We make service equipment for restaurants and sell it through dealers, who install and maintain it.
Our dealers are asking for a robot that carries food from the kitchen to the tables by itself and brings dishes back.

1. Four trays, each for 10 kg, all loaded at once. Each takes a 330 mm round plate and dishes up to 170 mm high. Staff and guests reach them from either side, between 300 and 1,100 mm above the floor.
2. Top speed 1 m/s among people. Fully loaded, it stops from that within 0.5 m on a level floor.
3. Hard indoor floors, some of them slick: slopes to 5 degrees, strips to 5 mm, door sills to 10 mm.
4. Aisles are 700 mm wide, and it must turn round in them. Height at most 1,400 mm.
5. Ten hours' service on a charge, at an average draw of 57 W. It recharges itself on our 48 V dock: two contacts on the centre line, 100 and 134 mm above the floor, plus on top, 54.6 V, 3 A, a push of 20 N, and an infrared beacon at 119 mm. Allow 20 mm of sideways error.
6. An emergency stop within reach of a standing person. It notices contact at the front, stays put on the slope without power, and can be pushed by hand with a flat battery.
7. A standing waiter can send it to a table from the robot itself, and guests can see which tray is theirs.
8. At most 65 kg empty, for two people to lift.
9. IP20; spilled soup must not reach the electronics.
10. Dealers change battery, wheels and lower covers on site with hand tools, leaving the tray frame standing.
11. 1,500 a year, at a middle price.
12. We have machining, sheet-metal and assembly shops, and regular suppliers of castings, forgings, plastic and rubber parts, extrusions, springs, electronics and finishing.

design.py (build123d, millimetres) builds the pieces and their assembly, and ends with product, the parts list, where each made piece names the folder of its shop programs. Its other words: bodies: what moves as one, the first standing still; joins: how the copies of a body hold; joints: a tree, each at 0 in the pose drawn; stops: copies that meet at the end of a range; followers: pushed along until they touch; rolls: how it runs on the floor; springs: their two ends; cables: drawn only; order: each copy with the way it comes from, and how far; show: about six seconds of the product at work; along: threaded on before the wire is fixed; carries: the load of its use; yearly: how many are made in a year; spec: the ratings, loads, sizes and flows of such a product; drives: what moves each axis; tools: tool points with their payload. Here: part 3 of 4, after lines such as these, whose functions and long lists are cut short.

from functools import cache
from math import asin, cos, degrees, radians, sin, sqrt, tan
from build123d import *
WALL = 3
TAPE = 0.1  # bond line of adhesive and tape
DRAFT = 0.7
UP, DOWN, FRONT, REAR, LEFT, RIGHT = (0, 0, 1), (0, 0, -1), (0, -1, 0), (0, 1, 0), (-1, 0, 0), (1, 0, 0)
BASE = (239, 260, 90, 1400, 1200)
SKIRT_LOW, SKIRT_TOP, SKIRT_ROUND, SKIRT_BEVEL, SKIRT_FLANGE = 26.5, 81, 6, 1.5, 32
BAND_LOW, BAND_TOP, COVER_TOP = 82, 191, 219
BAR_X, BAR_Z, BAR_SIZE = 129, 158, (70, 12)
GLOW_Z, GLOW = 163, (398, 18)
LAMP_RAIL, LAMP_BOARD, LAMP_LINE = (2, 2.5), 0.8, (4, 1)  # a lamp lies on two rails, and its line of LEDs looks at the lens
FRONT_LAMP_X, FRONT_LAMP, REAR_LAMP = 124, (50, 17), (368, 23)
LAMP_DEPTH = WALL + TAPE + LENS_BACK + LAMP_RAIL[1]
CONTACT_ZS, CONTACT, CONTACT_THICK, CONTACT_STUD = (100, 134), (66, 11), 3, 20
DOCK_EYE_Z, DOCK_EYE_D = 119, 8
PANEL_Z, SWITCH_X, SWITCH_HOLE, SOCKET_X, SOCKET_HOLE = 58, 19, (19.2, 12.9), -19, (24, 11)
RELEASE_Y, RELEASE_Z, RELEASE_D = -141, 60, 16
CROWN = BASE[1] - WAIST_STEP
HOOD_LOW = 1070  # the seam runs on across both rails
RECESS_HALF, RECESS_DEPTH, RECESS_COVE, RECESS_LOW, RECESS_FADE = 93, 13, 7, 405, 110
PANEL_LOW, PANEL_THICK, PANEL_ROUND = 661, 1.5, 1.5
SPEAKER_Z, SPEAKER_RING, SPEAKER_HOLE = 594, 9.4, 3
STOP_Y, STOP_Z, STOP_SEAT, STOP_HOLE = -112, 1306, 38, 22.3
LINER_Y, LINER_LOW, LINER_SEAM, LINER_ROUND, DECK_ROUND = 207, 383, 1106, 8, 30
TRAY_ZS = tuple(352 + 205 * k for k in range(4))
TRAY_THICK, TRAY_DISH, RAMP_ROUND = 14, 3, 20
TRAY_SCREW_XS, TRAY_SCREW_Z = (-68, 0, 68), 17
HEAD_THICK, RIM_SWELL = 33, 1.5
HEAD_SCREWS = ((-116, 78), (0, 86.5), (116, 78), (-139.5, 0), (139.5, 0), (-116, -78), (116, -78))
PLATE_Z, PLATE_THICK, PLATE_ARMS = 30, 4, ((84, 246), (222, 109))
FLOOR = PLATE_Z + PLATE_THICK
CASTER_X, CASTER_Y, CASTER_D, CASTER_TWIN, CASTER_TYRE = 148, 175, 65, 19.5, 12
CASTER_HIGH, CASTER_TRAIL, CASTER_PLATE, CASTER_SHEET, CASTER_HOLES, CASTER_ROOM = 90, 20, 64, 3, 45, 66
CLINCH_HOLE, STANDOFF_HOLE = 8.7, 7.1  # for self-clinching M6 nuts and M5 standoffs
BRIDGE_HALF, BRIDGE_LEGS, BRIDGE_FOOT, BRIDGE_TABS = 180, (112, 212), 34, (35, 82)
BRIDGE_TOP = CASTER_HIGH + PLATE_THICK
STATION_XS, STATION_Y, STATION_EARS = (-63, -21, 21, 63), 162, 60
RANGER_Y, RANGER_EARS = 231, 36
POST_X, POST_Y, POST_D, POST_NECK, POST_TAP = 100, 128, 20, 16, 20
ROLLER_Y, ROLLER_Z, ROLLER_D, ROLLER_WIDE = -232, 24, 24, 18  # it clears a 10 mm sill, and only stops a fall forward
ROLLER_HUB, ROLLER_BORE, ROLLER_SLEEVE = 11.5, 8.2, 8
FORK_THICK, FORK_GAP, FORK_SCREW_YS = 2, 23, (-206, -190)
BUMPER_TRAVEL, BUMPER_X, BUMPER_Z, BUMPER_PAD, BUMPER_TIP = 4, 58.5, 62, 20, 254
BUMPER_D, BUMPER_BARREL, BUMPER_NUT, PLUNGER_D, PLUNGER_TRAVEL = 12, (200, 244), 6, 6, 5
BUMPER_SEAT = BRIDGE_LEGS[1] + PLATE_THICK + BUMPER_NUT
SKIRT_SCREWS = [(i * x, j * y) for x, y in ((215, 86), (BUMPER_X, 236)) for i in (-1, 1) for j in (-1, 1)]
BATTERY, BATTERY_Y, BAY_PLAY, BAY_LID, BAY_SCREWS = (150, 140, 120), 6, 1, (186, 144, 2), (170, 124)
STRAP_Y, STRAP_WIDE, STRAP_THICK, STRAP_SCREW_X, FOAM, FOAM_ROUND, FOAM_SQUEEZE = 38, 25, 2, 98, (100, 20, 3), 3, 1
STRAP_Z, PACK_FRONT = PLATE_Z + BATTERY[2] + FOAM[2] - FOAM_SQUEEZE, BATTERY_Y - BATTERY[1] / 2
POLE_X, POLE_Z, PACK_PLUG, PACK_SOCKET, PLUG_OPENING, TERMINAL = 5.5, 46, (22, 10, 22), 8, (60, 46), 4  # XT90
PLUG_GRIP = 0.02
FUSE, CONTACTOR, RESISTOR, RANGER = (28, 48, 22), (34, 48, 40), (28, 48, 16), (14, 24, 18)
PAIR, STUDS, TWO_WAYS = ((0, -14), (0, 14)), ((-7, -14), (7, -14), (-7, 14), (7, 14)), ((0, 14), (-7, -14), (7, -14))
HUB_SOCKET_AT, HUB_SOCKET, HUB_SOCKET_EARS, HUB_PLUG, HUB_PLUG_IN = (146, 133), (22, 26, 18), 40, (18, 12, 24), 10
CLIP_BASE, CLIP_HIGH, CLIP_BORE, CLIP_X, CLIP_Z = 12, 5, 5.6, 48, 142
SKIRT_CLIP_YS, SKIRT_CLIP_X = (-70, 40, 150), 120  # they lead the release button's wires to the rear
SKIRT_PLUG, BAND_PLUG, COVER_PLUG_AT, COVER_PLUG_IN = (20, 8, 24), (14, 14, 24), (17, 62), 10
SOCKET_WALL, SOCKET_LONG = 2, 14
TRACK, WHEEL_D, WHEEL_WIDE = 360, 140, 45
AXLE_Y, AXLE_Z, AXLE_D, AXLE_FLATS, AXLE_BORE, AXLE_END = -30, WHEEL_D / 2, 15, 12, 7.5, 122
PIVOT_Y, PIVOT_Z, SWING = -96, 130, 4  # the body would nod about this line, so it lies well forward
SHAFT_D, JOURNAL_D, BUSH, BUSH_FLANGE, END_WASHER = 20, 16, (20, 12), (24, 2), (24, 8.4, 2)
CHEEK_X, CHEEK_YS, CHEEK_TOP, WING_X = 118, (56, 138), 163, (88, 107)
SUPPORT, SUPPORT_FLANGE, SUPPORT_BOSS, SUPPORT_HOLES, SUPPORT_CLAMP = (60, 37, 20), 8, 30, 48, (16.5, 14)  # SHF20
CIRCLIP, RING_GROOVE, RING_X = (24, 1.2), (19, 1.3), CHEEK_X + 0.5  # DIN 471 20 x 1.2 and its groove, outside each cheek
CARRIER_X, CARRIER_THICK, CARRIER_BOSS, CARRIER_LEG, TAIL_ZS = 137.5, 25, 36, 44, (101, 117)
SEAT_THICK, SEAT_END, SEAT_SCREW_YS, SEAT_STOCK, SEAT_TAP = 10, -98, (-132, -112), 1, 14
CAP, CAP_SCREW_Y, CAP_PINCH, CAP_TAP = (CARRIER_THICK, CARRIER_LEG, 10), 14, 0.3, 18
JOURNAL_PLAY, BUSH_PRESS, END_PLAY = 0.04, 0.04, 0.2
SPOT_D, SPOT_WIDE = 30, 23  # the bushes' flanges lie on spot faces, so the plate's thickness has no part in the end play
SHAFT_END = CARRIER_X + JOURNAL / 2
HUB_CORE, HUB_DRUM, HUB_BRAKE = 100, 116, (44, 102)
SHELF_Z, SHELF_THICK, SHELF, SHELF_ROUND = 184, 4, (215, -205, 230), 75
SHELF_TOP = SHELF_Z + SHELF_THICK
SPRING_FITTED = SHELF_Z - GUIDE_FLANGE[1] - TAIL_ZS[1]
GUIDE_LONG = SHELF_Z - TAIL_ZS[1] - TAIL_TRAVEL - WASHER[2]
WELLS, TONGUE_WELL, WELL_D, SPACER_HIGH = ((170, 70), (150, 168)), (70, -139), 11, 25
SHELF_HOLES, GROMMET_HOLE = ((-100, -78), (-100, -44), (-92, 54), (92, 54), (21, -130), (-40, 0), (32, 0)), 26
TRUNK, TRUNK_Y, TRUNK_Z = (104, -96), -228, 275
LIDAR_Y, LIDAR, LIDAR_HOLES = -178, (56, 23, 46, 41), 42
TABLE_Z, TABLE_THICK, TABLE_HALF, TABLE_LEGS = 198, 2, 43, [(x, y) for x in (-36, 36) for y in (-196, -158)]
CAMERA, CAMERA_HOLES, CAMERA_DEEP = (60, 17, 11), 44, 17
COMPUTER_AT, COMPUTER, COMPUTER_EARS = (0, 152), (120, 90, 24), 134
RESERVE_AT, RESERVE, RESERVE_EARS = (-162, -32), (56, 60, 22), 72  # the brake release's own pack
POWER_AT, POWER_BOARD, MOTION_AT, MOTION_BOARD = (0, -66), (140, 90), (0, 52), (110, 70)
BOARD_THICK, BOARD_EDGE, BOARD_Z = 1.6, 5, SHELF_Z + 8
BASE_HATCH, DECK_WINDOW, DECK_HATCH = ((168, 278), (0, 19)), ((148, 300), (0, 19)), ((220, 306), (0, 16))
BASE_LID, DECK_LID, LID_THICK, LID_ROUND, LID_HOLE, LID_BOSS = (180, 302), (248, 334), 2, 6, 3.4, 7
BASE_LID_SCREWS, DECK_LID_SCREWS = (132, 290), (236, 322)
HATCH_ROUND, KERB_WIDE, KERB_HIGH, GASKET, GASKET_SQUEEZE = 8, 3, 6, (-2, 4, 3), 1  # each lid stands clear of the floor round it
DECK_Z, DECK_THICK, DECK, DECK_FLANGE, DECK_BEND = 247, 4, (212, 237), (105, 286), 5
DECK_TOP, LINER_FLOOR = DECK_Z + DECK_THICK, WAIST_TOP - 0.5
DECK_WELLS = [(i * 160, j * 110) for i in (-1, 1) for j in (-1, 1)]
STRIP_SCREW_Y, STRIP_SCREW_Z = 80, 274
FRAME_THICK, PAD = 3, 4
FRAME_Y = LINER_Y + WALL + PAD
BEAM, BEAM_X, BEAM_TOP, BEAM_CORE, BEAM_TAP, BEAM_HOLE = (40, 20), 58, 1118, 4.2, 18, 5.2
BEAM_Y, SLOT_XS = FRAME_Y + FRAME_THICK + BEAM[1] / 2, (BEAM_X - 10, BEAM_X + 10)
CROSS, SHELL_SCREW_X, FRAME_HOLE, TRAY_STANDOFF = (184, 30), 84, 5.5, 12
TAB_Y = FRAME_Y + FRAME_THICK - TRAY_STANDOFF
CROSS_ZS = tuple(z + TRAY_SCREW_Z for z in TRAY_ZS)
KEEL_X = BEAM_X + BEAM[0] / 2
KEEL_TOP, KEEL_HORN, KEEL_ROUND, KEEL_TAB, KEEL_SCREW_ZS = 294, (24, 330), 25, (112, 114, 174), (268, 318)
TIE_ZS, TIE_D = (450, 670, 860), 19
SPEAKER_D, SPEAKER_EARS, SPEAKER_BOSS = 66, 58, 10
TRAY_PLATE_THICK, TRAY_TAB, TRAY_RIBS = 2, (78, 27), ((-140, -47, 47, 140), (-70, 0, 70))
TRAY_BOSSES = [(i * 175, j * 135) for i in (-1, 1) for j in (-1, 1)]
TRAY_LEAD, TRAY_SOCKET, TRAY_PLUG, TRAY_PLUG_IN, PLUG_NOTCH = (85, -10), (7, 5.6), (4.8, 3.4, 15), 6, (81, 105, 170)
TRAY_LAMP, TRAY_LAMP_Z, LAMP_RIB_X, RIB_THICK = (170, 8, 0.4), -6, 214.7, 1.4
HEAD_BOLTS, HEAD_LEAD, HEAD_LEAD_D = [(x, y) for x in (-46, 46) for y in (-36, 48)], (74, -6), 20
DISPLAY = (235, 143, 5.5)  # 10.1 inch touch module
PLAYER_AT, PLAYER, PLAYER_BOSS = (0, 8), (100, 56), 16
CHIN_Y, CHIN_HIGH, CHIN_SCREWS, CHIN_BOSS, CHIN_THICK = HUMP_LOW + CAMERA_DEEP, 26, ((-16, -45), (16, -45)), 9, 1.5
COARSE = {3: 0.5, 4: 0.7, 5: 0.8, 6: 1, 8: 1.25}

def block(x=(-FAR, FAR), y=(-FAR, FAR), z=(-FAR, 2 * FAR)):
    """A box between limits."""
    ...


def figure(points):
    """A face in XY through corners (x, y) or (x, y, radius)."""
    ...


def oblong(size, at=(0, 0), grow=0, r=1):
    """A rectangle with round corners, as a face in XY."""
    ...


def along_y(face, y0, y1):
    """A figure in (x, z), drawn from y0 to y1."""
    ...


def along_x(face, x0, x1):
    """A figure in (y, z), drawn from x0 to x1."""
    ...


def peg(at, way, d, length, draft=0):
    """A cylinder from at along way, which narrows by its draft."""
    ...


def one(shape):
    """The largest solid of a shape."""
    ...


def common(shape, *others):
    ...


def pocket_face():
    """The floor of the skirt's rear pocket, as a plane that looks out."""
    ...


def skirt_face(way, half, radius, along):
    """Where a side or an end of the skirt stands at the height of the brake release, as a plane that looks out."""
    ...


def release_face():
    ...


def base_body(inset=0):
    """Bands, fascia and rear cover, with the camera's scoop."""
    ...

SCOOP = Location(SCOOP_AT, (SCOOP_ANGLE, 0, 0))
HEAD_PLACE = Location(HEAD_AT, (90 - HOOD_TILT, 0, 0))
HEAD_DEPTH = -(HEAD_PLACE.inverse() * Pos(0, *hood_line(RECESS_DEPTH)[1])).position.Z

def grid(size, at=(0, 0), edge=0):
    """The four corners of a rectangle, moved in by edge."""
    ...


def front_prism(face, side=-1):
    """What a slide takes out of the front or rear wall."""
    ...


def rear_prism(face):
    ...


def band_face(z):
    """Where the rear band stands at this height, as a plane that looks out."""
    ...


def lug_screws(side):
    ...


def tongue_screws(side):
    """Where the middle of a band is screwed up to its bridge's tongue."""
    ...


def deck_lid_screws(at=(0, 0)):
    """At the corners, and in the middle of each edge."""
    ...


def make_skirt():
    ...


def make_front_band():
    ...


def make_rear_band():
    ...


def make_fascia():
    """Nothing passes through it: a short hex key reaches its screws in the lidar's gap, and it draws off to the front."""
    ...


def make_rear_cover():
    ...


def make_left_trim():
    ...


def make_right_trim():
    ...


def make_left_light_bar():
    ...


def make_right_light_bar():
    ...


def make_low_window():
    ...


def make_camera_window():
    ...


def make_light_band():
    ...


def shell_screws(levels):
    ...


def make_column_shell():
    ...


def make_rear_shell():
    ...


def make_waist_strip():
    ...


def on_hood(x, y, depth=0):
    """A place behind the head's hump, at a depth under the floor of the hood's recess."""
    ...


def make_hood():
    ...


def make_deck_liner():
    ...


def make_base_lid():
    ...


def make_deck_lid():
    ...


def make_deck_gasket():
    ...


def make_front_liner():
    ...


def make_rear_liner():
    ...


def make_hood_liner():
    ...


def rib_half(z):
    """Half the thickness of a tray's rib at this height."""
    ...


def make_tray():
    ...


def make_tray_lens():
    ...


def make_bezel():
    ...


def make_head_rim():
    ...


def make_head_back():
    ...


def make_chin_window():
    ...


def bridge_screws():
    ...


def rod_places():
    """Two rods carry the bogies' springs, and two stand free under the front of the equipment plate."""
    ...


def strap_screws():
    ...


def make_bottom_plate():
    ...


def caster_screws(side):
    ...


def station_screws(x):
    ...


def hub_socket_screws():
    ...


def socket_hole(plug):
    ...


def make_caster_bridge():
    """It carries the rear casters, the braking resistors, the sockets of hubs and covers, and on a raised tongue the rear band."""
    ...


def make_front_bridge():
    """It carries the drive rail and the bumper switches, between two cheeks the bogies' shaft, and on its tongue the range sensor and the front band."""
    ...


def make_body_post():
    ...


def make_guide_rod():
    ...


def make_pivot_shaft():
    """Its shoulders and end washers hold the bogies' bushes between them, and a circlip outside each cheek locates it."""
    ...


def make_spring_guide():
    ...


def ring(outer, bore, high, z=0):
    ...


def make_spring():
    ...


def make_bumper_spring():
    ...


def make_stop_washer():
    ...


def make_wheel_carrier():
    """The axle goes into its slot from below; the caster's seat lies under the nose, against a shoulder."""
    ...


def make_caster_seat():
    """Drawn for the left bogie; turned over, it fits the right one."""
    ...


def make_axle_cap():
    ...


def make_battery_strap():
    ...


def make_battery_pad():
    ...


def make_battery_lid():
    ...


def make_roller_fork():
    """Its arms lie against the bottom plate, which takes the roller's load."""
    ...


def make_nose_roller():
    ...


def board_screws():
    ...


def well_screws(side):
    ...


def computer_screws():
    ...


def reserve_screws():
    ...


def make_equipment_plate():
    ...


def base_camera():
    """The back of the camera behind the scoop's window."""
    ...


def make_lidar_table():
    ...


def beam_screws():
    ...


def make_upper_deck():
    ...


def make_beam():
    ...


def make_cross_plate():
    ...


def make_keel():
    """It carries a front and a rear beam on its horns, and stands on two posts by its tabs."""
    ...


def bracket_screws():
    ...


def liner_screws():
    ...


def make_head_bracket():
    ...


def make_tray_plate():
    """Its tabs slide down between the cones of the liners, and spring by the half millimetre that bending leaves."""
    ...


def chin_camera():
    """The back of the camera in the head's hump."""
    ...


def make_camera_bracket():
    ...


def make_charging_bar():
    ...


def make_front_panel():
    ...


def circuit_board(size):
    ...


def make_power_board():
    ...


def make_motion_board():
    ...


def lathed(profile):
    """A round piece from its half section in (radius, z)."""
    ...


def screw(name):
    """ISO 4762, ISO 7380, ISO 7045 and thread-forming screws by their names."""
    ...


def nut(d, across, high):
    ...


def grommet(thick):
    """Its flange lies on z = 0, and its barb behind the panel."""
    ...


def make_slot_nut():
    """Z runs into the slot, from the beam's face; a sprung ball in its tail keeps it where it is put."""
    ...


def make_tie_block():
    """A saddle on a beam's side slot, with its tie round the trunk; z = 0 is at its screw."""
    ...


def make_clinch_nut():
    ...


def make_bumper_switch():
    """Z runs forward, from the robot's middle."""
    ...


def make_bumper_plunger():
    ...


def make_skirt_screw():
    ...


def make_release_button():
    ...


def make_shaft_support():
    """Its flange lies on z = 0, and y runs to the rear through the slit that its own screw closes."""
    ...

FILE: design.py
def make_circlip():
    (outer, thick), bore = CIRCLIP, RING_GROOVE[0]
    with BuildPart() as clip:
        with BuildSketch():
            Circle(outer / 2)
            with PolarLocations(outer / 2 - 0.5, 2, 72, 72):
                Circle(2)
                Circle(1, mode=Mode.SUBTRACT)
            Circle(bore / 2, mode=Mode.SUBTRACT)
            Rectangle(3, outer, align=(Align.CENTER, Align.MIN), mode=Mode.SUBTRACT)
        extrude(amount=thick)
    return clip.part


def make_pivot_bush():
    """Z runs out of its seat."""
    bore, r, (flange, thick) = JOURNAL_D / 2, (BUSH[0] + BUSH_PRESS) / 2, BUSH_FLANGE
    low = thick - BUSH[1]
    return lathed([(bore, low), (r - 0.4, low), (r, low + 0.4), (r, 0), (flange / 2, 0), (flange / 2, thick), (bore, thick)])


def make_fascia_spacer():
    with BuildPart() as spacer:
        add(nut(4, 7, SPACER_HIGH))
        add(peg((0, 0, -6), UP, 4, SPACER_HIGH - 4))
    return spacer.part


def make_cable_clip():
    """It is stuck on z = 0, and its cables run along y."""
    with BuildPart() as clip:
        add(Solid.extrude(oblong((CLIP_BASE, CLIP_BASE), r=2), (0, 0, 1.5)))
        with BuildSketch(Plane.XZ):
            with Locations((0, CLIP_HIGH)):
                Circle(CLIP_BORE / 2 + 1)
                Circle(CLIP_BORE / 2, mode=Mode.SUBTRACT)
        extrude(amount=2.5, both=True)
    return clip.part

def make_hub_stator():
    """Hollow axle with two flats, wound core, driver disc and brake; z is the axle, from the wheel's middle outward."""
    end, r = AXLE_END - TRACK / 2, AXLE_D / 2
    with BuildPart() as stator:
        add(lathed([(AXLE_BORE / 2, end), (r, end), (r, -9), (38, -9), (38, -7.4), (12, -7.4), (12, -6), (HUB_CORE / 2, -6), (HUB_CORE / 2, 14), (22, 14), (22, 8),
            (12, 8), (12, 9), (r, 9), (r, 18), (0, 18), (0, 0), (AXLE_BORE / 2, 0)]))
        with BuildSketch(Plane.XY.offset(-6)):
            with PolarLocations(HUB_CORE / 2 - 5, 27):
                Rectangle(14, 3)
        extrude(amount=20, mode=Mode.SUBTRACT)
        add(ring(*HUB_BRAKE[::-1], 10, -19))
        add([block(x=(k * AXLE_FLATS / 2, k * r), z=(end, end + CARRIER_THICK + 7)) for k in (-1, 1)], mode=Mode.SUBTRACT)
    return stator.part


def make_hub_rotor():
    """Magnet drum with both covers."""
    half, gap = WHEEL_WIDE / 2, HUB_CORE / 2 + 1
    outside = [(0, half), (24, half), (30, half - 2), (HUB_DRUM / 2, half - 2), (HUB_DRUM / 2, -half), (AXLE_D / 2 + 1, -half)]
    inside = [(AXLE_D / 2 + 1, 2 - half), (14, 2 - half), (14, -19), (16, -19), (16, -10), (20, -10), (20, -19.5), (gap + 3, -19.5), (gap + 3, -7), (gap, -7), (gap, 15),
        (gap + 3, 15), (gap + 3, 17), (20, 17), (20, 9), (16, 9), (16, 18), (14, 18), (14, 19.5), (0, 19.5)]
    return lathed(outside + inside)


def make_hub_tyre():
    half = WHEEL_WIDE / 2
    return lathed([(HUB_DRUM / 2, -half), (WHEEL_D / 2, -half, 9), (WHEEL_D / 2, half, 9), (HUB_DRUM / 2, half)])


def make_caster_plate():
    with BuildPart() as plate:
        with BuildSketch(Plane.XY.offset(CASTER_HIGH)):
            RectangleRounded(CASTER_PLATE, CASTER_PLATE, 7)
            with GridLocations(CASTER_HOLES, CASTER_HOLES, 2, 2):
                Circle(3.3, mode=Mode.SUBTRACT)
        extrude(amount=-CASTER_SHEET)
        add(lathed([(0, 71), (10, 71), (10, 73.9), (6, 73.9), (6, 80), (24, 80), (24, CASTER_HIGH), (0, CASTER_HIGH)]))
    return plate.part


def make_caster_fork():
    axle, half = (CASTER_TRAIL, CASTER_D / 2), CASTER_TWIN - CASTER_TYRE / 2 - 0.5
    with BuildPart() as fork:
        add(lathed([(0, 67), (22, 67), (24, 72), (24, 79.95), (6.05, 79.95), (6.05, 73.95), (10.5, 73.95), (10.5, 70), (0, 70)]))
        add(along_x(figure([(-17, 68), (axle[0] - 9, axle[1] - 12, 8), (axle[0] + 14, axle[1] - 12, 8), (17, 68)]), -half, half))
        add(peg((-half, *axle), (1, 0, 0), 8.1, 2 * half), mode=Mode.SUBTRACT)
    return fork.part


def make_caster_wheels():
    inner, outer, r = CASTER_TWIN - CASTER_TYRE / 2, CASTER_TWIN + CASTER_TYRE / 2, CASTER_D / 2
    side = [(0, outer - 1, 0), (9, outer - 1, 0), (11, outer - 3, 0), (r - 10, outer - 3, 0), (r - 8, outer, 0), (r, outer, 3), (r, inner, 3), (4, inner, 0)]
    return lathed([(x, -z, k) for x, z, k in side] + side[::-1])


def case(size, r=2):
    """A unit's housing, standing on z = 0."""
    with BuildPart() as part:
        Box(*size, align=(Align.CENTER, Align.CENTER, Align.MIN))
        fillet(part.edges().filter_by(Axis.Z) + part.edges().group_by(Axis.Z)[-1], r)
    return part.part


def eared(size, ears, terminals=(), lug=12):
    """A unit with two M4 ears along y, and terminals on its top."""
    with BuildPart() as part:
        add(case(size))
        with BuildSketch():
            SlotCenterToCenter(ears, lug, rotation=90)
            with GridLocations(0, ears, 1, 2):
                Circle(2.25, mode=Mode.SUBTRACT)
        extrude(amount=3)
        for at in terminals:
            with Locations((*at, size[2])):
                Cylinder(3.5, 2 * TERMINAL)
    return part.part


def make_battery():
    with BuildPart() as pack:
        add(case(BATTERY, 5))
        add(along_y(oblong(PACK_PLUG[:2], (0, POLE_Z - PLATE_Z), r=2), -BATTERY[1] / 2, PACK_SOCKET - BATTERY[1] / 2), mode=Mode.SUBTRACT)
    return pack.part


def make_battery_plug():
    with BuildPart() as body:
        add(along_y(oblong(PACK_PLUG[:2], grow=PLUG_GRIP, r=2), PACK_SOCKET - PACK_PLUG[2], PACK_SOCKET))
        add([peg((k * POLE_X, PACK_SOCKET, 0), (0, -1, 0), 5.5, PACK_PLUG[2]) for k in (-1, 1)], mode=Mode.SUBTRACT)
    return body.part


def keyed(size, grow=0):
    """A plug's section: two corners are cut, so that it goes in one way only."""
    x, y = (v / 2 + grow for v in size[:2])
    return figure([(-x, -y), (x, -y), (x, y / 2), (x - y / 2, y), (y / 2 - x, y), (-x, y / 2)])


def make_hub_socket():
    """Its mouth looks along -y."""
    mouth = -HUB_SOCKET[0] / 2
    with BuildPart() as socket:
        add(eared(HUB_SOCKET, HUB_SOCKET_EARS).rotate(Axis.Z, 90))
        add(along_y(Pos(0, HUB_SOCKET[2] / 2) * keyed(HUB_PLUG), mouth, mouth + HUB_PLUG_IN), mode=Mode.SUBTRACT)
    return socket.part


def make_hub_plug():
    tip = HUB_PLUG_IN - HUB_SOCKET[0] / 2
    with BuildPart() as body:
        add(along_y(Pos(0, HUB_SOCKET[2] / 2) * keyed(HUB_PLUG, PLUG_GRIP), tip - HUB_PLUG[2], tip))
    return body.part


def panel_socket(hole, wall, long, plug, deep):
    """A socket that snaps into a hole in a wall; z runs out of the wall's face."""
    half = hole[0] / 2
    with BuildPart() as socket:
        add(Solid.extrude(oblong(hole, grow=1, r=0.3), (0, 0, 0.8)))
        add(Solid.extrude(oblong(hole, grow=-0.1, r=0.3), (0, 0, -long)))
        add([along_y(figure([(k * (half - 0.5), -wall), (k * (half + 0.4), -wall), (k * (half - 0.5), -wall - 5)]), -1.5, 1.5) for k in (-1, 1)])
        add(Solid.extrude(Pos(0, 0, -deep) * keyed(plug), (0, 0, plug[2])), mode=Mode.SUBTRACT)
    return socket.part


def panel_plug(size, deep):
    with BuildPart() as body:
        add(Solid.extrude(Pos(0, 0, -deep) * keyed(size, PLUG_GRIP), (0, 0, size[2])))
    return body.part


def make_tray_socket():
    return panel_socket(TRAY_SOCKET, WALL, 11, TRAY_PLUG, TRAY_PLUG_IN)


def make_tray_plug():
    return panel_plug(TRAY_PLUG, TRAY_PLUG_IN)


def cover_socket(plug):
    return panel_socket(socket_hole(plug), PLATE_THICK, SOCKET_LONG, plug, COVER_PLUG_IN)


def make_computer():
    with BuildPart() as box:
        add(eared((COMPUTER[1], COMPUTER[0], COMPUTER[2]), COMPUTER_EARS))
        with Locations((0, 0, COMPUTER[2])):
            with GridLocations(0, 8, 1, 13):
                Box(COMPUTER[1] - 12, 4, 8, mode=Mode.SUBTRACT)
    return box.part


def make_lidar():
    with BuildPart() as lidar:
        with BuildSketch():
            RectangleRounded(LIDAR[0], LIDAR[0], 8)
        extrude(amount=LIDAR[1])
        add(lathed([(0, LIDAR[1]), (LIDAR[2] / 2, LIDAR[1]), (LIDAR[2] / 2 - 1, LIDAR[3], 3), (0, LIDAR[3])]))
        with GridLocations(LIDAR_HOLES, LIDAR_HOLES, 2, 2):
            Hole(1.5, 6)
    return lidar.part


def make_depth_camera():
    with BuildPart() as camera:
        add(case(CAMERA))
        with GridLocations(CAMERA_HOLES, 0, 2, 1):
            Hole(1.5, 6)
        with Locations((0, 0, CAMERA[2])):
            with GridLocations(19, 0, 3, 1):
                Hole(4, 1)
    return camera.part


def make_speaker():
    """Z runs back from the grille."""
    with BuildPart() as speaker:
        add(lathed([(0, 5), (10, 5), (27, 0.5), (SPEAKER_D / 2, 0.5), (SPEAKER_D / 2, SPEAKER_BOSS + 2), (SPEAKER_D / 2 - 4, 15), (0, 15)]))
        with BuildSketch(Plane.XY.offset(SPEAKER_BOSS)):
            RectangleRounded(SPEAKER_EARS + 9, SPEAKER_EARS + 9, 4.5)
            with GridLocations(SPEAKER_EARS, SPEAKER_EARS, 2, 2):
                Circle(1.7, mode=Mode.SUBTRACT)
        extrude(amount=2)
    return speaker.part


def make_player():
    with BuildPart() as board:
        add(circuit_board(PLAYER))
        add(case((PLAYER[0] - 24, PLAYER[1] - 8, 11), 1))
    return board.part


def make_rocker_switch():
    with BuildPart() as switch:
        add([block((-9.5, 9.5), (-6.35, 6.35), (-11, 0)), block((-3.9, 3.9), (-2.4, 2.4), (-17.1, -11)), block((-10.5, 10.5), (-7.5, 7.5), (0, 2))])
        add(along_y(figure([(-8.3, 2), (8.3, 2), (8.3, 5.1), (0, 3.1), (-8.3, 3.1)]), -5, 5))
    return switch.part


def make_charging_socket():
    with BuildPart() as socket:
        add(Solid.extrude(oblong((34, 16), r=2), (0, 0, 2)))
        add(Solid.extrude(oblong(SOCKET_HOLE, grow=-0.1), (0, 0, -14)))
        add(Solid.extrude(Pos(0, 0, 2) * oblong((16, 8)), (0, 0, -9)), mode=Mode.SUBTRACT)
        add([peg((x, 0, -7), UP, 3.5, 7) for x in (-3.6, 3.6)] + [peg((0, -2, -7), UP, 1, 5)])
        half = SOCKET_HOLE[0] / 2
        add([along_y(figure([(k * (half - 1), -3.7), (k * (half + 0.5), -3.7), (k * (half - 1), -10)]), -3, 3) for k in (-1, 1)])
    return socket.part


def wall_lamp(size, z, prism):
    """A lamp that is bent to the base's wall: its board, and the line of LEDs on the side of the lens."""
    face = LAMP_DEPTH + TAPE
    with BuildPart() as lamp:
        for figure_size, outer, inner in ((size, face, face + LAMP_BOARD), ((size[0] - 2, LAMP_LINE[0]), face - LAMP_LINE[1], face)):
            add(one(common(prism(oblong(figure_size, (0, z))), base_body(outer)) - base_body(inner)))
    return lamp.part


def make_tray_lamp():
    """Its adhesive back lies on z = 0, and it shines along z."""
    with BuildPart() as lamp:
        Box(*TRAY_LAMP, align=(Align.CENTER, Align.CENTER, Align.MIN))
        Box(TRAY_LAMP[0] - 2, LAMP_LINE[0], TRAY_LAMP[2] + LAMP_LINE[1], align=(Align.CENTER, Align.CENTER, Align.MIN))
    return lamp.part


def round_the_nose(x):
    """Swings a place on the centre line sideways, along the arc of the front wall."""
    return Pos(0, BASE[4] - BASE[1], 0) * Rot(0, 0, degrees(asin(x / BASE[4]))) * Pos(0, BASE[1] - BASE[4], 0)


# ---- Where things stand

HERE, TURN = Location(), Rot(0, 0, 180)
ENDS = (HERE, TURN)
SIDES = [Pos(k * CARRIER_X, 0, 0) for k in (1, -1)]
HUBS = [Pos(0, AXLE_Y, 0) * end * Pos(TRACK / 2, 0, AXLE_Z) * Rot(0, 90, 0) for end in ENDS]
RODS = rod_places()
SPRUNG = RODS[:2]
POSTS = [(x, k * POST_Y) for k in (-1, 1) for x in (-POST_X, POST_X)]
CASTERS = [(x, k * CASTER_Y) for k in (-1, 1) for x in (-CASTER_X, CASTER_X)]
SLOT_NUTS = [(k * SLOT_XS[0], z) for z in CROSS_ZS for k in (-1, 1)]
TRAY_POSTS = [(x, z) for z in CROSS_ZS for x in TRAY_SCREW_XS]
OUT = tuple(round(v, 4) for v in Plane(HEAD_PLACE).z_dir)
BACK = tuple(-v for v in OUT)
CHIN_UP = tuple(round(v, 4) for v in Plane(HEAD_PLACE).y_dir)
SKY = tuple(round(v, 4) for v in Plane(SCOOP).z_dir)
RELEASE_OUT = tuple(round(v, 4) for v in release_face().z_dir)
BAR_OUT = tuple(round(v, 4) for v in band_face(CONTACT_ZS[0]).z_dir)


def facing(at, way):
    """A place whose z points this way."""
    return Plane(at, z_dir=way).location


def at_height(places, z, way=UP):
    return [facing((*at, z), way) for at in places]


def on_frame(places, y=FRAME_Y):
    """Places (x, z) on the front upright's frame, looking at the trays."""
    return [Plane((x, -y, z), (1, 0, 0), REAR).location for x, z in places]


def beside_beam(end, heights):
    """Places over a beam's side slot."""
    return [Plane((KEEL_X + FRAME_THICK, end * BEAM_Y, z), REAR, RIGHT).location for z in heights]


def both(places):
    return [end * place for end in ENDS for place in places]


def bar_places(depth, way=0):
    return [band_face(z).location * Pos(x, 0, depth) * Rot(way, 0, 0) for z in CONTACT_ZS for x in (-CONTACT_STUD, CONTACT_STUD)]


def bumper_places(ahead):
    return [Plane((k * BUMPER_X, -ahead, BUMPER_Z), RIGHT, FRONT).location for k in (-1, 1)]


def on_pivot(x, way=1, zs=(0,)):
    """Places along the bogies' shaft, left then right, that look outward or with way -1 inward; their y runs to the rear."""
    return [Plane((k * x, PIVOT_Y, PIVOT_Z + z), (0, 0, -k * way), (k * way, 0, 0)).location for k in (1, -1) for z in zs]


def on_trays(places):
    return [Pos(0, 0, z) * place for z in TRAY_ZS for place in places]


FLIP = Rot(180, 0, 0)
SUPPORT_ZS = (-SUPPORT_HOLES / 2, SUPPORT_HOLES / 2)
SKIRT_SOCKET, BAND_SOCKET = on_frame([(k * COVER_PLUG_AT[0], COVER_PLUG_AT[1]) for k in (-1, 1)], -BRIDGE_LEGS[0])
HUB_SOCKETS = [Pos(k * HUB_SOCKET_AT[0], HUB_SOCKET_AT[1], BRIDGE_TOP) for k in (1, -1)]
TRAY_SOCKETS = on_frame([(TRAY_LEAD[0], z + TRAY_LEAD[1]) for z in TRAY_ZS], LINER_Y)
STRAP_YS, STRAP_SIDE = (BATTERY_Y - STRAP_Y, BATTERY_Y + STRAP_Y), BATTERY[0] / 2 + BAY_PLAY + STRAP_THICK
CLIPS = [Plane((k * x, y, z), REAR, way).location * Rot(0, 0, 90) for y in STRAP_YS for k in (1, -1)
    for x, z, way in ((STRAP_SIDE, CLIP_Z, (k, 0, 0)), (CLIP_X, STRAP_Z + STRAP_THICK, UP))]
SKIRT_FACES = [skirt_face(LEFT, BASE[0], BASE[3], y) for y in SKIRT_CLIP_YS] + [skirt_face(REAR, BASE[1], BASE[4], -SKIRT_CLIP_X)]
SKIRT_CLIPS = [face.offset(-WALL - TAPE).location * FLIP for face in SKIRT_FACES]
LAMP_RIB = Plane((LAMP_RIB_X + rib_half(TRAY_LAMP_Z) + TAPE, 0, TRAY_LAMP_Z), REAR, (1, 0, -tan(radians(DRAFT)))).location
CAMERAS = (base_camera(), HEAD_PLACE * chin_camera())
# Screws in metal are bought with a locking patch and drawn plain
SCREWS = {
    "Rod screw": ("ISO7380 M6x16", at_height(RODS, PLATE_Z, DOWN) + at_height(RODS, SHELF_TOP)),
    "Fork screw": ("ISO7380 M4x6", at_height([(0, y) for y in FORK_SCREW_YS], PLATE_Z - FORK_THICK, DOWN)),
    "Roller pin": ("ISO7380 M5x35", [facing((FORK_GAP / 2 + FORK_THICK, ROLLER_Y, ROLLER_Z), RIGHT)]),
    "Post screw": ("ISO4762 M8x20", at_height(POSTS, CASTER_HIGH, DOWN) + at_height(POSTS, DECK_TOP + FRAME_THICK)),
    "Caster screw": ("ISO4762 M6x12", at_height(caster_screws(-1) + caster_screws(1), CASTER_HIGH - CASTER_SHEET, DOWN)),
    "Bridge screw": ("ISO4762 M4x8", at_height(bridge_screws(), FLOOR + PLATE_THICK)),
    "Cap screw": ("ISO4762 M6x25", [side * Pos(0, AXLE_Y + k * CAP_SCREW_Y, AXLE_Z - AXLE_FLATS / 2 - CAP[2]) * FLIP for side in SIDES for k in (-1, 1)]),
    "Seat screw": ("ISO4762 M8x20", [side * Pos(0, y, CASTER_HIGH) * FLIP for side in SIDES for y in SEAT_SCREW_YS]),
    "Pivot screw": ("ISO4762 M8x20", on_pivot(SHAFT_END + END_WASHER[2])),
    "Support screw": ("ISO7380 M6x20", on_pivot(CHEEK_X, 1, SUPPORT_ZS)),
    "Strap screw": ("ISO7380 M4x6", at_height(strap_screws(), FLOOR + STRAP_THICK)),
    "Bay screw": ("ISO7380 M4x6", at_height(grid(BAY_SCREWS, (0, BATTERY_Y)), PLATE_Z - BAY_LID[2], DOWN)),
    "Unit screw": ("ISO7380 M4x8", at_height([(-x, -y) for at in STATION_XS for x, y in station_screws(at)] + [(k * RANGER_EARS / 2, -RANGER_Y) for k in (-1, 1)]
        + [at for x in STATION_XS[::3] for at in station_screws(x)] + hub_socket_screws(), BRIDGE_TOP + 3)
        + at_height(computer_screws() + reserve_screws(), SHELF_TOP + 3)),
    "Board screw": ("ISO7045 M3x6", at_height(board_screws(), BOARD_Z + BOARD_THICK)),
    "Table screw": ("ISO4762 M3x6", at_height(TABLE_LEGS, TABLE_Z + TABLE_THICK)),
    "Sensor screw": ("ISO7045 M3x6", at_height(grid((LIDAR_HOLES, LIDAR_HOLES), (0, LIDAR_Y)), TABLE_Z, DOWN)
        + [place * Pos(k * CAMERA_HOLES / 2, 0, -t) * FLIP for place, t in zip(CAMERAS, (TABLE_THICK, CHIN_THICK)) for k in (-1, 1)]),
    "Band screw": ("ISO7380 M4x8", at_height(lug_screws(-1) + lug_screws(1), SHELF_Z - WALL, DOWN)
        + [facing((x, y, z - WALL), DOWN) for x, y, z in tongue_screws(-1) + tongue_screws(1)]),
    "Cover screw": ("ISO7380 M4x8", at_height(well_screws(-1), SHELF_TOP + SPACER_HIGH + WALL) + at_height(well_screws(1), SHELF_TOP + WALL)
        + at_height(DECK_WELLS, DECK_TOP + WALL)),
    "Beam screw": ("ISO7380 M5x20", at_height(beam_screws(), DECK_Z, DOWN)),
    "Keel screw": ("ISO7380 M5x8", both(beside_beam(-1, KEEL_SCREW_ZS) + beside_beam(1, KEEL_SCREW_ZS))),
    "Tie screw": ("ISO7380 M5x8", beside_beam(-1, TIE_ZS)),
    "Frame screw": ("ISO7380 M5x12", both(on_frame(SLOT_NUTS)) + on_frame(bracket_screws())),
    "Shell screw": ("TAPPING 4.2x13", both(on_frame([(x, z) for x, _, z in shell_screws(range(4))]))
        + both([facing((DECK[0] - DECK_THICK, k * STRIP_SCREW_Y, STRIP_SCREW_Z), LEFT) for k in (-1, 1)])),
    "Speaker screw": ("TAPPING 2.9x9.5", on_frame(grid((SPEAKER_EARS, SPEAKER_EARS), (0, SPEAKER_Z)), CROWN - RECESS_DEPTH - WALL - SPEAKER_BOSS - 2)),
    "Player screw": ("TAPPING 2.9x9.5", [HEAD_PLACE * Pos(*at, WALL - HEAD_DEPTH + z)
        for places, z in ((CHIN_SCREWS, CHIN_BOSS + CHIN_THICK), (grid(PLAYER, PLAYER_AT, BOARD_EDGE), PLAYER_BOSS + BOARD_THICK)) for at in places]),
    "Bezel screw": ("TAPPING 3.5x13", [HEAD_PLACE * Pos(*at, -HEAD_THICK) * FLIP for at in HEAD_SCREWS]),
    "Head screw": ("ISO7380 M5x14", [on_hood(*at, WALL + FRAME_THICK) * FLIP for at in HEAD_BOLTS]),
    "Lid screw": ("TAPPING 2.9x8", at_height(grid(BASE_LID_SCREWS, BASE_HATCH[1]), COVER_TOP + KERB_HIGH + LID_THICK)
        + at_height(deck_lid_screws(DECK_HATCH[1]), LINER_FLOOR + KERB_HIGH + LID_THICK)),
    "Liner screw": ("ISO7045 M3x6", on_frame(liner_screws(), FRAME_Y - WALL)),
    "Plate screw": ("TAPPING 2.9x8", on_trays(at_height(TRAY_BOSSES, -TRAY_THICK, DOWN))),
    "Tray screw": ("ISO7380 M5x10", on_trays(both(on_frame([(x, TRAY_SCREW_Z) for x in TRAY_SCREW_XS], TAB_Y - TRAY_PLATE_THICK)))),
}


def placed(piece, places):
    return [place * piece for place in places]


def screws(name):
    return placed(screw(SCREWS[name][0]), SCREWS[name][1])


if __name__ == "__main__":
    assembly = Compound(children=[
        HERE * make_bottom_plate(),  # Bottom plate-1
        TURN * make_front_bridge(),  # Front bridge-1
        HERE * make_caster_bridge(),  # Caster bridge-1
        *placed(make_clinch_nut(), at_height(caster_screws(1), BRIDGE_TOP)),  # Caster nut
        *placed(make_body_post(), at_height(POSTS, BRIDGE_TOP)),  # Body post
        *placed(make_caster_plate(), [Pos(*at) for at in CASTERS]),  # Caster plate
        *placed(make_caster_fork(), [Pos(*at) for at in CASTERS]),  # Caster fork
        *placed(make_caster_wheels(), [facing((x, y + CASTER_TRAIL, CASTER_D / 2), RIGHT) for x, y in CASTERS]),  # Caster wheels
        HERE * make_roller_fork(),  # Roller fork-1
        facing((0, ROLLER_Y, ROLLER_Z), RIGHT) * make_nose_roller(),  # Nose roller-1
        facing((-FORK_GAP / 2, ROLLER_Y, ROLLER_Z), RIGHT) * ring(ROLLER_SLEEVE, 5.3, FORK_GAP),  # Roller sleeve-1
        facing((-FORK_GAP / 2 - FORK_THICK, ROLLER_Y, ROLLER_Z), LEFT) * nut(5, 8, 6.2),  # Roller nut-1
        *placed(make_guide_rod(), at_height(RODS, FLOOR)),  # Guide rod
        facing((-SHAFT_END, PIVOT_Y, PIVOT_Z), RIGHT) * make_pivot_shaft(),  # Pivot shaft-1
        *placed(make_shaft_support(), on_pivot(CHEEK_X - PLATE_THICK, -1)),  # Shaft support
        *placed(nut(6, 10, 7), on_pivot(CHEEK_X - PLATE_THICK - SUPPORT_FLANGE, -1, SUPPORT_ZS)),  # Support nut
        *placed(make_circlip(), on_pivot(RING_X)),  # Circlip
        *placed(ring(*END_WASHER), on_pivot(SHAFT_END)),  # Pivot washer
        *placed(make_wheel_carrier(), SIDES),  # Wheel carrier
        *placed(make_pivot_bush(), [side * facing((k * SPOT_WIDE / 2, PIVOT_Y, PIVOT_Z), (k, 0, 0)) for side in SIDES for k in (1, -1)]),  # Pivot bush
        *placed(make_caster_seat(), [Pos(0, 0, CASTER_HIGH + SEAT_THICK / 2) * Rot(0, over, 0) for over in (0, 180)]),  # Caster seat
        *placed(make_axle_cap(), [side * Pos(0, AXLE_Y, AXLE_Z - AXLE_FLATS / 2) * FLIP for side in SIDES]),  # Axle cap
        *placed(make_hub_stator(), HUBS),  # Hub stator
        *placed(make_hub_rotor(), HUBS),  # Hub rotor
        *placed(make_hub_tyre(), HUBS),  # Hub tyre
        *placed(ring(23.4, AXLE_D, 9), [hub * Pos(0, 0, z) for hub in HUBS for z in (-19, 9)]),  # Hub inner race
        *placed(ring(32, 23.5, 9), [hub * Pos(0, 0, z) for hub in HUBS for z in (-19, 9)]),  # Hub outer race
        *placed(make_hub_socket(), HUB_SOCKETS),  # Hub socket
        *placed(make_hub_plug(), HUB_SOCKETS),  # Hub plug
        SKIRT_SOCKET * cover_socket(SKIRT_PLUG),  # Skirt socket-1
        SKIRT_SOCKET * panel_plug(SKIRT_PLUG, COVER_PLUG_IN),  # Skirt plug-1
        BAND_SOCKET * cover_socket(BAND_PLUG),  # Band socket-1
        BAND_SOCKET * panel_plug(BAND_PLUG, COVER_PLUG_IN),  # Band plug-1
        *placed(make_stop_washer(), at_height(SPRUNG, FLOOR + GUIDE_LONG) + at_height(SPRUNG, SHELF_Z - GUIDE_LONG, DOWN)),  # Stop washer
        *placed(make_spring(), at_height(SPRUNG, TAIL_ZS[0] - SPRING_FITTED) + at_height(SPRUNG, TAIL_ZS[1])),  # Spring
        *placed(make_spring_guide(), at_height(SPRUNG, FLOOR, DOWN) + at_height(SPRUNG, SHELF_Z)),  # Spring guide
        Pos(0, BATTERY_Y, PLATE_Z) * make_battery(),  # Battery-1
        Pos(0, PACK_FRONT, POLE_Z) * make_battery_plug(),  # Battery plug-1
        Pos(0, BATTERY_Y, PLATE_Z - BAY_LID[2]) * make_battery_lid(),  # Battery lid-1
        *placed(make_battery_pad(), [Pos(0, y, STRAP_Z - FOAM[2]) for y in STRAP_YS]),  # Battery pad
        *placed(make_battery_strap(), [Pos(0, y, 0) for y in STRAP_YS]),  # Battery strap
        *placed(make_cable_clip(), CLIPS + SKIRT_CLIPS),  # Cable clip
        Pos(STATION_XS[3], -STATION_Y, BRIDGE_TOP) * eared(FUSE, STATION_EARS, TWO_WAYS),  # Main fuse-1
        Pos(STATION_XS[2], -STATION_Y, BRIDGE_TOP) * eared(CONTACTOR, STATION_EARS, PAIR),  # Contactor-1
        Pos(STATION_XS[1], -STATION_Y, BRIDGE_TOP) * eared(FUSE, STATION_EARS, TWO_WAYS),  # Hub fuses-1
        Pos(STATION_XS[0], -STATION_Y, BRIDGE_TOP) * eared(FUSE, STATION_EARS, STUDS),  # Bus bar-1
        *placed(eared(RESISTOR, STATION_EARS, PAIR), [Pos(x, STATION_Y, BRIDGE_TOP) for x in STATION_XS[::-3]]),  # Braking resistor
        Pos(0, -RANGER_Y, BRIDGE_TOP) * Rot(0, 0, 90) * eared(RANGER, RANGER_EARS, lug=10),  # Range sensor-1
        HERE * make_equipment_plate(),  # Equipment plate-1
        *placed(ring(4.2, 3, BOARD_Z - SHELF_Z), at_height(board_screws(), SHELF_Z)),  # Board standoff
        *placed(ring(4.2, 3, TABLE_Z - SHELF_Z), at_height(TABLE_LEGS, SHELF_Z)),  # Table standoff
        *placed(grommet(SHELF_THICK), at_height(SHELF_HOLES, SHELF_TOP) + [Pos(*TRUNK, DECK_TOP)]),  # Grommet
        Pos(*TRUNK, COVER_TOP) * grommet(WALL),  # Fascia grommet-1
        Pos(*POWER_AT, BOARD_Z) * make_power_board(),  # Power board-1
        Pos(*MOTION_AT, BOARD_Z) * make_motion_board(),  # Motion board-1
        Pos(*COMPUTER_AT, SHELF_TOP) * Rot(0, 0, 90) * make_computer(),  # Navigation computer-1
        Pos(*RESERVE_AT, SHELF_TOP) * Rot(0, 0, 90) * eared(RESERVE, RESERVE_EARS),  # Reserve pack-1
        HERE * make_lidar_table(),  # Lidar table-1
        Pos(0, LIDAR_Y, TABLE_Z + TABLE_THICK) * make_lidar(),  # Lidar-1
        *placed(make_depth_camera(), CAMERAS),  # Depth camera
        HERE * make_skirt(),  # Skirt-1
        *placed(make_skirt_screw(), at_height(SKIRT_SCREWS, SKIRT_LOW, DOWN)),  # Skirt screw
        *placed(make_bumper_switch(), bumper_places(0)),  # Bumper switch
        *placed(make_bumper_plunger(), bumper_places(0)),  # Bumper plunger
        *placed(make_bumper_spring(), bumper_places(BUMPER_SEAT)),  # Bumper spring

        *placed(nut(BUMPER_D, 18, BUMPER_NUT), bumper_places(BRIDGE_LEGS[1] + PLATE_THICK) + bumper_places(BRIDGE_LEGS[1] - BUMPER_NUT)),  # Bumper nut
        pocket_face().location * Pos(SWITCH_X, 0) * make_rocker_switch(),  # Power switch-1
        pocket_face().location * Pos(SOCKET_X, 0) * make_charging_socket(),  # Charging socket-1
        release_face().location * make_release_button(),  # Release button-1
        release_face().offset(-WALL - 0.07).location * FLIP * nut(RELEASE_D, 19, 3),  # Release nut-1
        HERE * make_front_band(),  # Front band-1
        HERE * make_low_window(),  # Low window-1
        HERE * make_rear_band(),  # Rear band-1
        HERE * make_light_band(),  # Light band-1
        HERE * wall_lamp(REAR_LAMP, GLOW_Z, rear_prism),  # Rear lamp-1
        *placed(make_charging_bar(), [band_face(z).offset(-0.6).location for z in CONTACT_ZS]),  # Charging bar
        *placed(lathed([(0, 0), (1.5, 0), (1.5, 12), (0, 12)]), bar_places(CONTACT_THICK - 0.6, 180)),  # Bar stud
        *placed(nut(3, 5.5, 2.4), bar_places(-WALL - 0.22, 180) + bar_places(-WALL - 2.62, 180)),  # Bar nut
        facing((0, band_face(DOCK_EYE_Z).origin.Y, DOCK_EYE_Z), REAR) * lathed([(0, -12), (DOCK_EYE_D / 2 - 0.05, -12), (DOCK_EYE_D / 2 - 0.05, 1.5, 2), (0, 1.5)]),  # Dock sensor-1
        HERE * make_left_trim(),  # Left trim-1
        HERE * make_right_trim(),  # Right trim-1
        *placed(make_fascia_spacer(), at_height(well_screws(-1), SHELF_TOP)),  # Fascia spacer
        HERE * make_fascia(),  # Fascia-1
        HERE * make_left_light_bar(),  # Left light bar-1
        HERE * make_right_light_bar(),  # Right light bar-1
        *placed(wall_lamp(FRONT_LAMP, BAR_Z, front_prism), [round_the_nose(k * FRONT_LAMP_X) for k in (-1, 1)]),  # Front lamp
        HERE * make_camera_window(),  # Camera window-1
        HERE * make_rear_cover(),  # Rear cover-1
        Pos(*BASE_HATCH[1], COVER_TOP + KERB_HIGH) * make_base_lid(),  # Base lid-1
        HERE * make_upper_deck(),  # Upper deck-1
        *placed(make_beam(), both([Pos(x, -BEAM_Y, DECK_TOP) * end for x, end in ((-BEAM_X, TURN), (BEAM_X, HERE))])),  # Beam
        *placed(make_slot_nut(), [place * Pos(0, 0, -FRAME_THICK) * FLIP for name in ("Frame", "Keel", "Tie") for place in SCREWS[name + " screw"][1]]),  # Slot nut
        *placed(make_keel(), ENDS),  # Keel
        *placed(make_tie_block(), [Pos(0, 0, z) for z in TIE_ZS]),  # Tie block
        *placed(make_cross_plate(), both(on_frame([(0, z) for z in CROSS_ZS], FRAME_Y + FRAME_THICK))),  # Cross plate
        *placed(ring(STANDOFF_HOLE, 5, TRAY_STANDOFF), both(on_frame(TRAY_POSTS, FRAME_Y + FRAME_THICK))),  # Tray standoff
        HERE * make_column_shell(),  # Column shell-1
        Pos(0, RECESS_DEPTH - CROWN - TAPE, (HOOD_LOW + PANEL_LOW - 1) / 2) * Rot(90, 0, 0) * make_front_panel(),  # Front panel-1
        on_frame([(0, SPEAKER_Z)], CROWN - RECESS_DEPTH - WALL)[0] * make_speaker(),  # Speaker-1
        TURN * make_rear_shell(),  # Rear shell-1
        *placed(make_waist_strip(), ENDS),  # Waist strip
        HERE * make_deck_liner(),  # Deck liner-1
        Pos(*DECK_HATCH[1], LINER_FLOOR + KERB_HIGH) * make_deck_lid(),  # Deck lid-1
        Pos(*DECK_HATCH[1], LINER_FLOOR + KERB_HIGH - GASKET[2]) * make_deck_gasket(),  # Deck gasket-1
        HERE * make_head_bracket(),  # Head bracket-1
        HERE * make_hood(),  # Hood-1
        Pos(0, STOP_Y, STOP_Z) * lathed([(0, -26), (10.5, -26), (10.5, -12), (11, -12), (11, 0), (14, 0), (14, 2), (12, 2), (12, 6), (15.5, 6, 1), (15.5, 20, 5), (0, 20)]),  # Stop button-1
        Pos(0, STOP_Y, STOP_Z - WALL - 4) * ring(28, 22, 4),  # Stop nut-1
        HEAD_PLACE * make_head_back(),  # Head back-1
        *placed(ring(6, 5, 8, -8), [on_hood(*at) * FLIP for at in HEAD_BOLTS]),  # Head insert
        HEAD_PLACE * make_chin_window(),  # Chin window-1
        HEAD_PLACE * make_camera_bracket(),  # Camera bracket-1
        HEAD_PLACE * Pos(*PLAYER_AT, WALL - HEAD_DEPTH + PLAYER_BOSS) * make_player(),  # Screen computer-1
        HEAD_PLACE * make_head_rim(),  # Head rim-1
        HEAD_PLACE * make_bezel(),  # Bezel-1
        HEAD_PLACE * Pos(0, 0, -WALL - TAPE) * FLIP * case(DISPLAY, 1),  # Display-1
        HERE * make_front_liner(),  # Front liner-1
        HERE * make_hood_liner(),  # Hood liner-1
        TURN * make_rear_liner(),  # Rear liner-1
        *placed(make_tray(), on_trays([HERE])),  # Tray
        *placed(make_tray_plate(), on_trays([HERE])),  # Tray plate
        *placed(make_tray_lens(), on_trays(ENDS)),  # Tray lens
        *placed(make_tray_lamp(), on_trays(both([LAMP_RIB]))),  # Tray lamp
        *placed(make_tray_socket(), TRAY_SOCKETS),  # Tray socket
        *placed(make_tray_plug(), TRAY_SOCKETS),  # Tray plug
        *screws("Rod screw"),  # Rod screw
        *screws("Fork screw"),  # Fork screw
        *screws("Roller pin"),  # Roller pin
        *screws("Post screw"),  # Post screw
        *screws("Caster screw"),  # Caster screw
        *screws("Bridge screw"),  # Bridge screw
        *screws("Cap screw"),  # Cap screw
        *screws("Seat screw"),  # Seat screw
        *screws("Pivot screw"),  # Pivot screw
        *screws("Support screw"),  # Support screw
        *screws("Strap screw"),  # Strap screw
        *screws("Bay screw"),  # Bay screw
        *screws("Unit screw"),  # Unit screw
        *screws("Board screw"),  # Board screw
        *screws("Table screw"),  # Table screw
        *screws("Sensor screw"),  # Sensor screw
        *screws("Band screw"),  # Band screw
        *screws("Cover screw"),  # Cover screw
        *screws("Beam screw"),  # Beam screw
        *screws("Keel screw"),  # Keel screw
        *screws("Tie screw"),  # Tie screw
        *screws("Frame screw"),  # Frame screw
        *screws("Shell screw"),  # Shell screw
        *screws("Speaker screw"),  # Speaker screw
        *screws("Player screw"),  # Player screw
        *screws("Bezel screw"),  # Bezel screw
        *screws("Head screw"),  # Head screw
        *screws("Lid screw"),  # Lid screw
        *screws("Liner screw"),  # Liner screw
        *screws("Plate screw"),  # Plate screw
        *screws("Tray screw"),  # Tray screw
    ])


def copies(name, first=1, last=None):
    """The names of a piece's copies, from first to last; without last, all the screws of that name."""
    return [f"{name}-{k}" for k in range(first, (last or len(SCREWS[name][1])) + 1)]


def put(names, way=UP, travel=60):
    return {"put": [names] if isinstance(names, str) else names, "from": way, "travel": travel}


def built(name, steps, way=UP, travel=200):
    """A group that is built aside, and then put in."""
    return [{"group": name, "steps": steps}, put("@" + name, way, travel)]


def made(material, finish):
    return {"material": material, "finish": finish}


def bought(name, finish, grams, material="ABS", threads=(), **more):
    return {"bought": name, "finish": finish, "grams": grams, "material": material, **({"threads": threads} if threads else {}), **more}


def barrel(d, z0, z1):
    return [{"male": True, "d": d, "pitch": COARSE.get(d, 1), "from": [0, 0, z0], "to": [0, 0, z1]}]


def tapped(d, places, z0, z1):
    return [{"male": False, "d": d, "pitch": COARSE.get(d, 1), "from": [*at, z0], "to": [*at, z1]} for at in places]


WHITE, BLACK, GREY = "#ececec plastic", "#1c1c1e plastic", "#303032 plastic"
CYAN, BLUE, SMOKE = "#20f0f0 plastic", "#7f90ff plastic", "#08080a plastic"
STEEL, ALUMINIUM = "mild steel S235", "aluminium 5052-H32"
HUB = "hub servo motor 48 V 5.5 A, 8.5 N m, 140 mm tyre, with driver, encoder, spring-applied brake 12 V 6 W 7 N m and two 6002 bearings"
CASTER = "twin-wheel swivel castor 65 mm, 50 kg"
STOP = "emergency stop switch 22 mm, 2 NC, 3 A"
PLUNGER = "plunger switch M12x1, 1 NC, 1.5 mm to open, 5 mm travel"
MADE = {
    **dict.fromkeys(("Front band", "Rear band", "Column shell", "Rear shell", "Waist strip", "Hood", "Head rim", "Front panel"), made("ABS", WHITE)),
    **dict.fromkeys(("Skirt", "Fascia", "Rear cover", "Left trim", "Right trim", "Deck liner", "Front liner", "Hood liner", "Rear liner", "Head back",
        "Base lid"), made("ABS", BLACK)),
    **dict.fromkeys(("Tray", "Bezel"), made("PC-ABS", GREY)),
    **dict.fromkeys(("Left light bar", "Right light bar"), made("PC", CYAN)),
    **dict.fromkeys(("Light band", "Tray lens"), made("PC", BLUE)),
    **dict.fromkeys(("Low window", "Camera window", "Chin window"), made("PC", SMOKE)),
    **dict.fromkeys(("Bottom plate", "Front bridge", "Caster bridge", "Roller fork", "Battery lid", "Lidar table"), made(STEEL, "black paint")),
    **dict.fromkeys(("Wheel carrier", "Caster seat", "Axle cap", "Battery strap", "Keel", "Cross plate", "Head bracket", "Camera bracket"), made(STEEL, "zinc steel")),
    **dict.fromkeys(("Upper deck", "Deck lid", "Tray plate"), made(ALUMINIUM, "black paint")),
    **dict.fromkeys(("Power board", "Motion board"), made("FR4", "green plastic")),
    **dict.fromkeys(("Nose roller", "Spring guide"), made("acetal (POM)", BLACK)),
    "Equipment plate": made(ALUMINIUM, "aluminium"),
    "Beam": made("aluminium 6063-T6", "aluminium"),
    **dict.fromkeys(("Body post", "Guide rod"), made("free-cutting steel 11SMnPb30", "blackened steel")),
    "Pivot shaft": made("steel C45", "blackened steel"),
    **dict.fromkeys(("Spring", "Bumper spring"), made("spring steel", "steel")),
    "Stop washer": made("rubber NR", "black rubber"),
    **dict.fromkeys(("Battery pad", "Deck gasket"), made("foam", "black rubber")),
    "Charging bar": made("brass C260", "nickel"),
}
# A hand switch is one piece with its button, a shaft support with its screw, and a caster's two wheels are one
BOUGHT = {
    "Hub stator": bought(HUB, "steel", 1850, "steel C45"),
    "Hub rotor": bought(HUB, "black paint", 1150, STEEL),
    "Hub tyre": bought(HUB, "black rubber", 250, "TPU"),
    "Hub inner race": bought(HUB, "steel", 12, "bearing steel 100Cr6"),
    "Hub outer race": bought(HUB, "steel", 18, "bearing steel 100Cr6"),
    "Caster plate": bought(CASTER, "zinc steel", 200, STEEL),
    "Caster fork": bought(CASTER, "black paint", 130, "aluminium A380"),
    "Caster wheels": bought(CASTER, "black rubber", 130, "PA6"),
    "Pivot bush": bought("flanged sintered bronze bush 16 x 20 x 12", "bronze", 12, "sintered bronze"),
    "Shaft support": bought("flanged shaft support SHF20 with its M5 clamp screw", "aluminium", 45, "aluminium A380"),
    "Circlip": bought("circlip DIN 471 20 x 1.2", "blackened steel", 1.3, "spring steel", flexible=True),
    "Pivot washer": bought("large washer ISO 7093 M8", "zinc steel", 6, STEEL),
    "Hub socket": bought("keyed socket, 2 x 20 A and 8 x 5 A", BLACK, 20, "PBT-GF30 V0"),
    "Hub plug": bought("keyed plug, 2 x 20 A and 8 x 5 A", GREY, 12, "PBT-GF30 V0"),
    "Skirt socket": bought("keyed snap-in socket, 8 ways in a row, 5 A", BLACK, 6, "PA6"),
    "Skirt plug": bought("keyed plug, 8 ways in a row, 5 A", GREY, 5, "PA6"),
    "Band socket": bought("keyed snap-in socket, 3 x 3 ways, 5 A", BLACK, 6, "PA6"),
    "Band plug": bought("keyed plug, 3 x 3 ways, 5 A", GREY, 5, "PA6"),
    "Tray socket": bought("keyed snap-in socket, 2 ways, 2 A", BLACK, 1, "PA6"),
    "Tray plug": bought("keyed plug, 2 ways, 2 A", BLACK, 0.5, "PA6"),
    "Cable clip": bought("self-adhesive cable clip 6 mm", BLACK, 0.5, "PA6"),
    "Battery": bought("lithium battery pack 48 V 17.5 Ah, 40 A, with protection board and thermistor", "blue plastic", 5000),
    "Reserve pack": bought("back-up battery LiFePO4 12.8 V 0.6 Ah, 2 A, with 12 V charger, protection board and thermistor", "blue plastic", 120),
    "Battery plug": bought("XT90 plug 40 A", "yellow plastic", 8, "PA6"),
    "Hub fuses": bought("two-way fuse block, common inlet stud, with two 20 A 58 V fuses", BLACK, 70, "PBT-GF30 V0"),
    "Main fuse": bought("two-way fuse block, common inlet stud, with a 40 A and a 7.5 A 58 V fuse", BLACK, 70, "PBT-GF30 V0"),
    "Contactor": bought("DC contactor 48 V 50 A, coil 12 V 3 W", GREY, 190, "PBT-GF30 V0"),
    "Bus bar": bought("terminal block, 4 studs, 60 A", BLACK, 70, "PBT-GF30 V0"),
    "Braking resistor": bought("braking resistor 10 ohm 50 W, aluminium case", "aluminium", 45, "aluminium 6063-T6"),
    "Range sensor": bought("infrared range sensor 5 V 0.3 W", BLACK, 10),
    "Navigation computer": bought("fanless navigation computer 12 V 12 W, with inertial unit and Wi-Fi", "aluminium", 420, "aluminium 6063-T6"),
    "Lidar": bought("lidar scanner 5 V 1.5 W, 12 m", SMOKE, 110, "PC", tapped(3, grid((LIDAR_HOLES, LIDAR_HOLES)), 0, 6)),
    "Depth camera": bought("depth camera USB 5 V 1.5 W", BLACK, 30, "aluminium 6061-T6", tapped(3, [(k * CAMERA_HOLES / 2, 0) for k in (-1, 1)], 0, 6)),
    "Bumper switch": bought(PLUNGER, "nickel", 22, "brass C360", barrel(BUMPER_D, *BUMPER_BARREL)),
    "Bumper plunger": bought(PLUNGER, "steel", 3, "stainless steel 304"),
    "Skirt screw": bought("shoulder screw M4 x 4, shoulder 6 x 3.5, head 12", "blackened steel", 3, "bolt steel 23MnB4",
        barrel(4, SKIRT_LOW - PLATE_Z, SKIRT_LOW - FLOOR)),
    "Release button": bought("push button 16 mm, latching (push on, push off), 1 NO, 2 A", "steel", 12, "stainless steel 304", barrel(RELEASE_D, 0, -14)),
    "Release nut": bought("panel nut M16x1", "nickel", 3, "brass C360", tapped(RELEASE_D, [(0, 0)], 0, 3)),
    "Fascia spacer": bought("hexagon spacer M4 x 25, male and female", "zinc steel", 7, STEEL,
        barrel(4, 0, -6) + tapped(4, [(0, 0)], SPACER_HIGH, SPACER_HIGH - 10)),
    "Charging socket": bought("XT60I snap-in panel socket 30 A, with pilot pin", "#9aa4b0 plastic", 8, "PA6"),
    "Dock sensor": bought("infrared docking receiver 5 V", SMOKE, 2, "PC"),
    "Rear lamp": bought("COB LED strip 12 V 2 W on a 0.8 board", WHITE, 13, "FR4"),
    "Front lamp": bought("COB LED strip 12 V 0.3 W on a 0.8 board", WHITE, 1.5, "FR4"),
    "Tray lamp": bought("self-adhesive COB LED strip 12 V 0.8 W", WHITE, 2, "PET"),
    "Speaker": bought("speaker 66 mm 4 ohm 5 W with back box", BLACK, 90),
    "Screen computer": bought("Android board 12 V 5 W, with audio amplifier", "green plastic", 70, "FR4"),
    "Display": bought("touch display 10.1 inch 12 V 3 W", "#0a1412 plastic", 380, "glass"),
    "Stop button": bought(STOP, "red plastic", 25, "PA6", barrel(22, 0, -12)),
    "Stop nut": bought("locking ring M22x1", BLACK, 2, "PA6", tapped(22, [(0, 0)], 0, 4)),
    "Slot nut": bought("T-slot nut M5 with spring ball, slot 6", "zinc steel", 3, STEEL, tapped(5, [(0, 0)], 0.2, 5.2)),
    "Tie block": bought("cable tie saddle for M5, with its tie", BLACK, 3, "PA6"),
    "Roller sleeve": bought("steel spacer 8 x 5.3 x 23", "zinc steel", 5, STEEL),
    "Grommet": bought("grommet for a 26 mm hole in 4 mm plate", "black rubber", 2, "rubber EPDM"),
    "Fascia grommet": bought("grommet for a 26 mm hole in 3 mm plate", "black rubber", 2, "rubber EPDM"),
    "Power switch": {"bought": "SWITCH rocker"},
    "Roller nut": {"bought": "ISO7040 M5"},
    "Support nut": {"bought": "ISO7040 M6"},
    "Caster nut": {"bought": "CLINCH M6"},
    "Bumper nut": {"bought": "ISO4035 M12x1"},
    "Tray standoff": {"bought": "STANDOFF M5x12"},
    "Bar stud": {"bought": "STUD M3x12"},
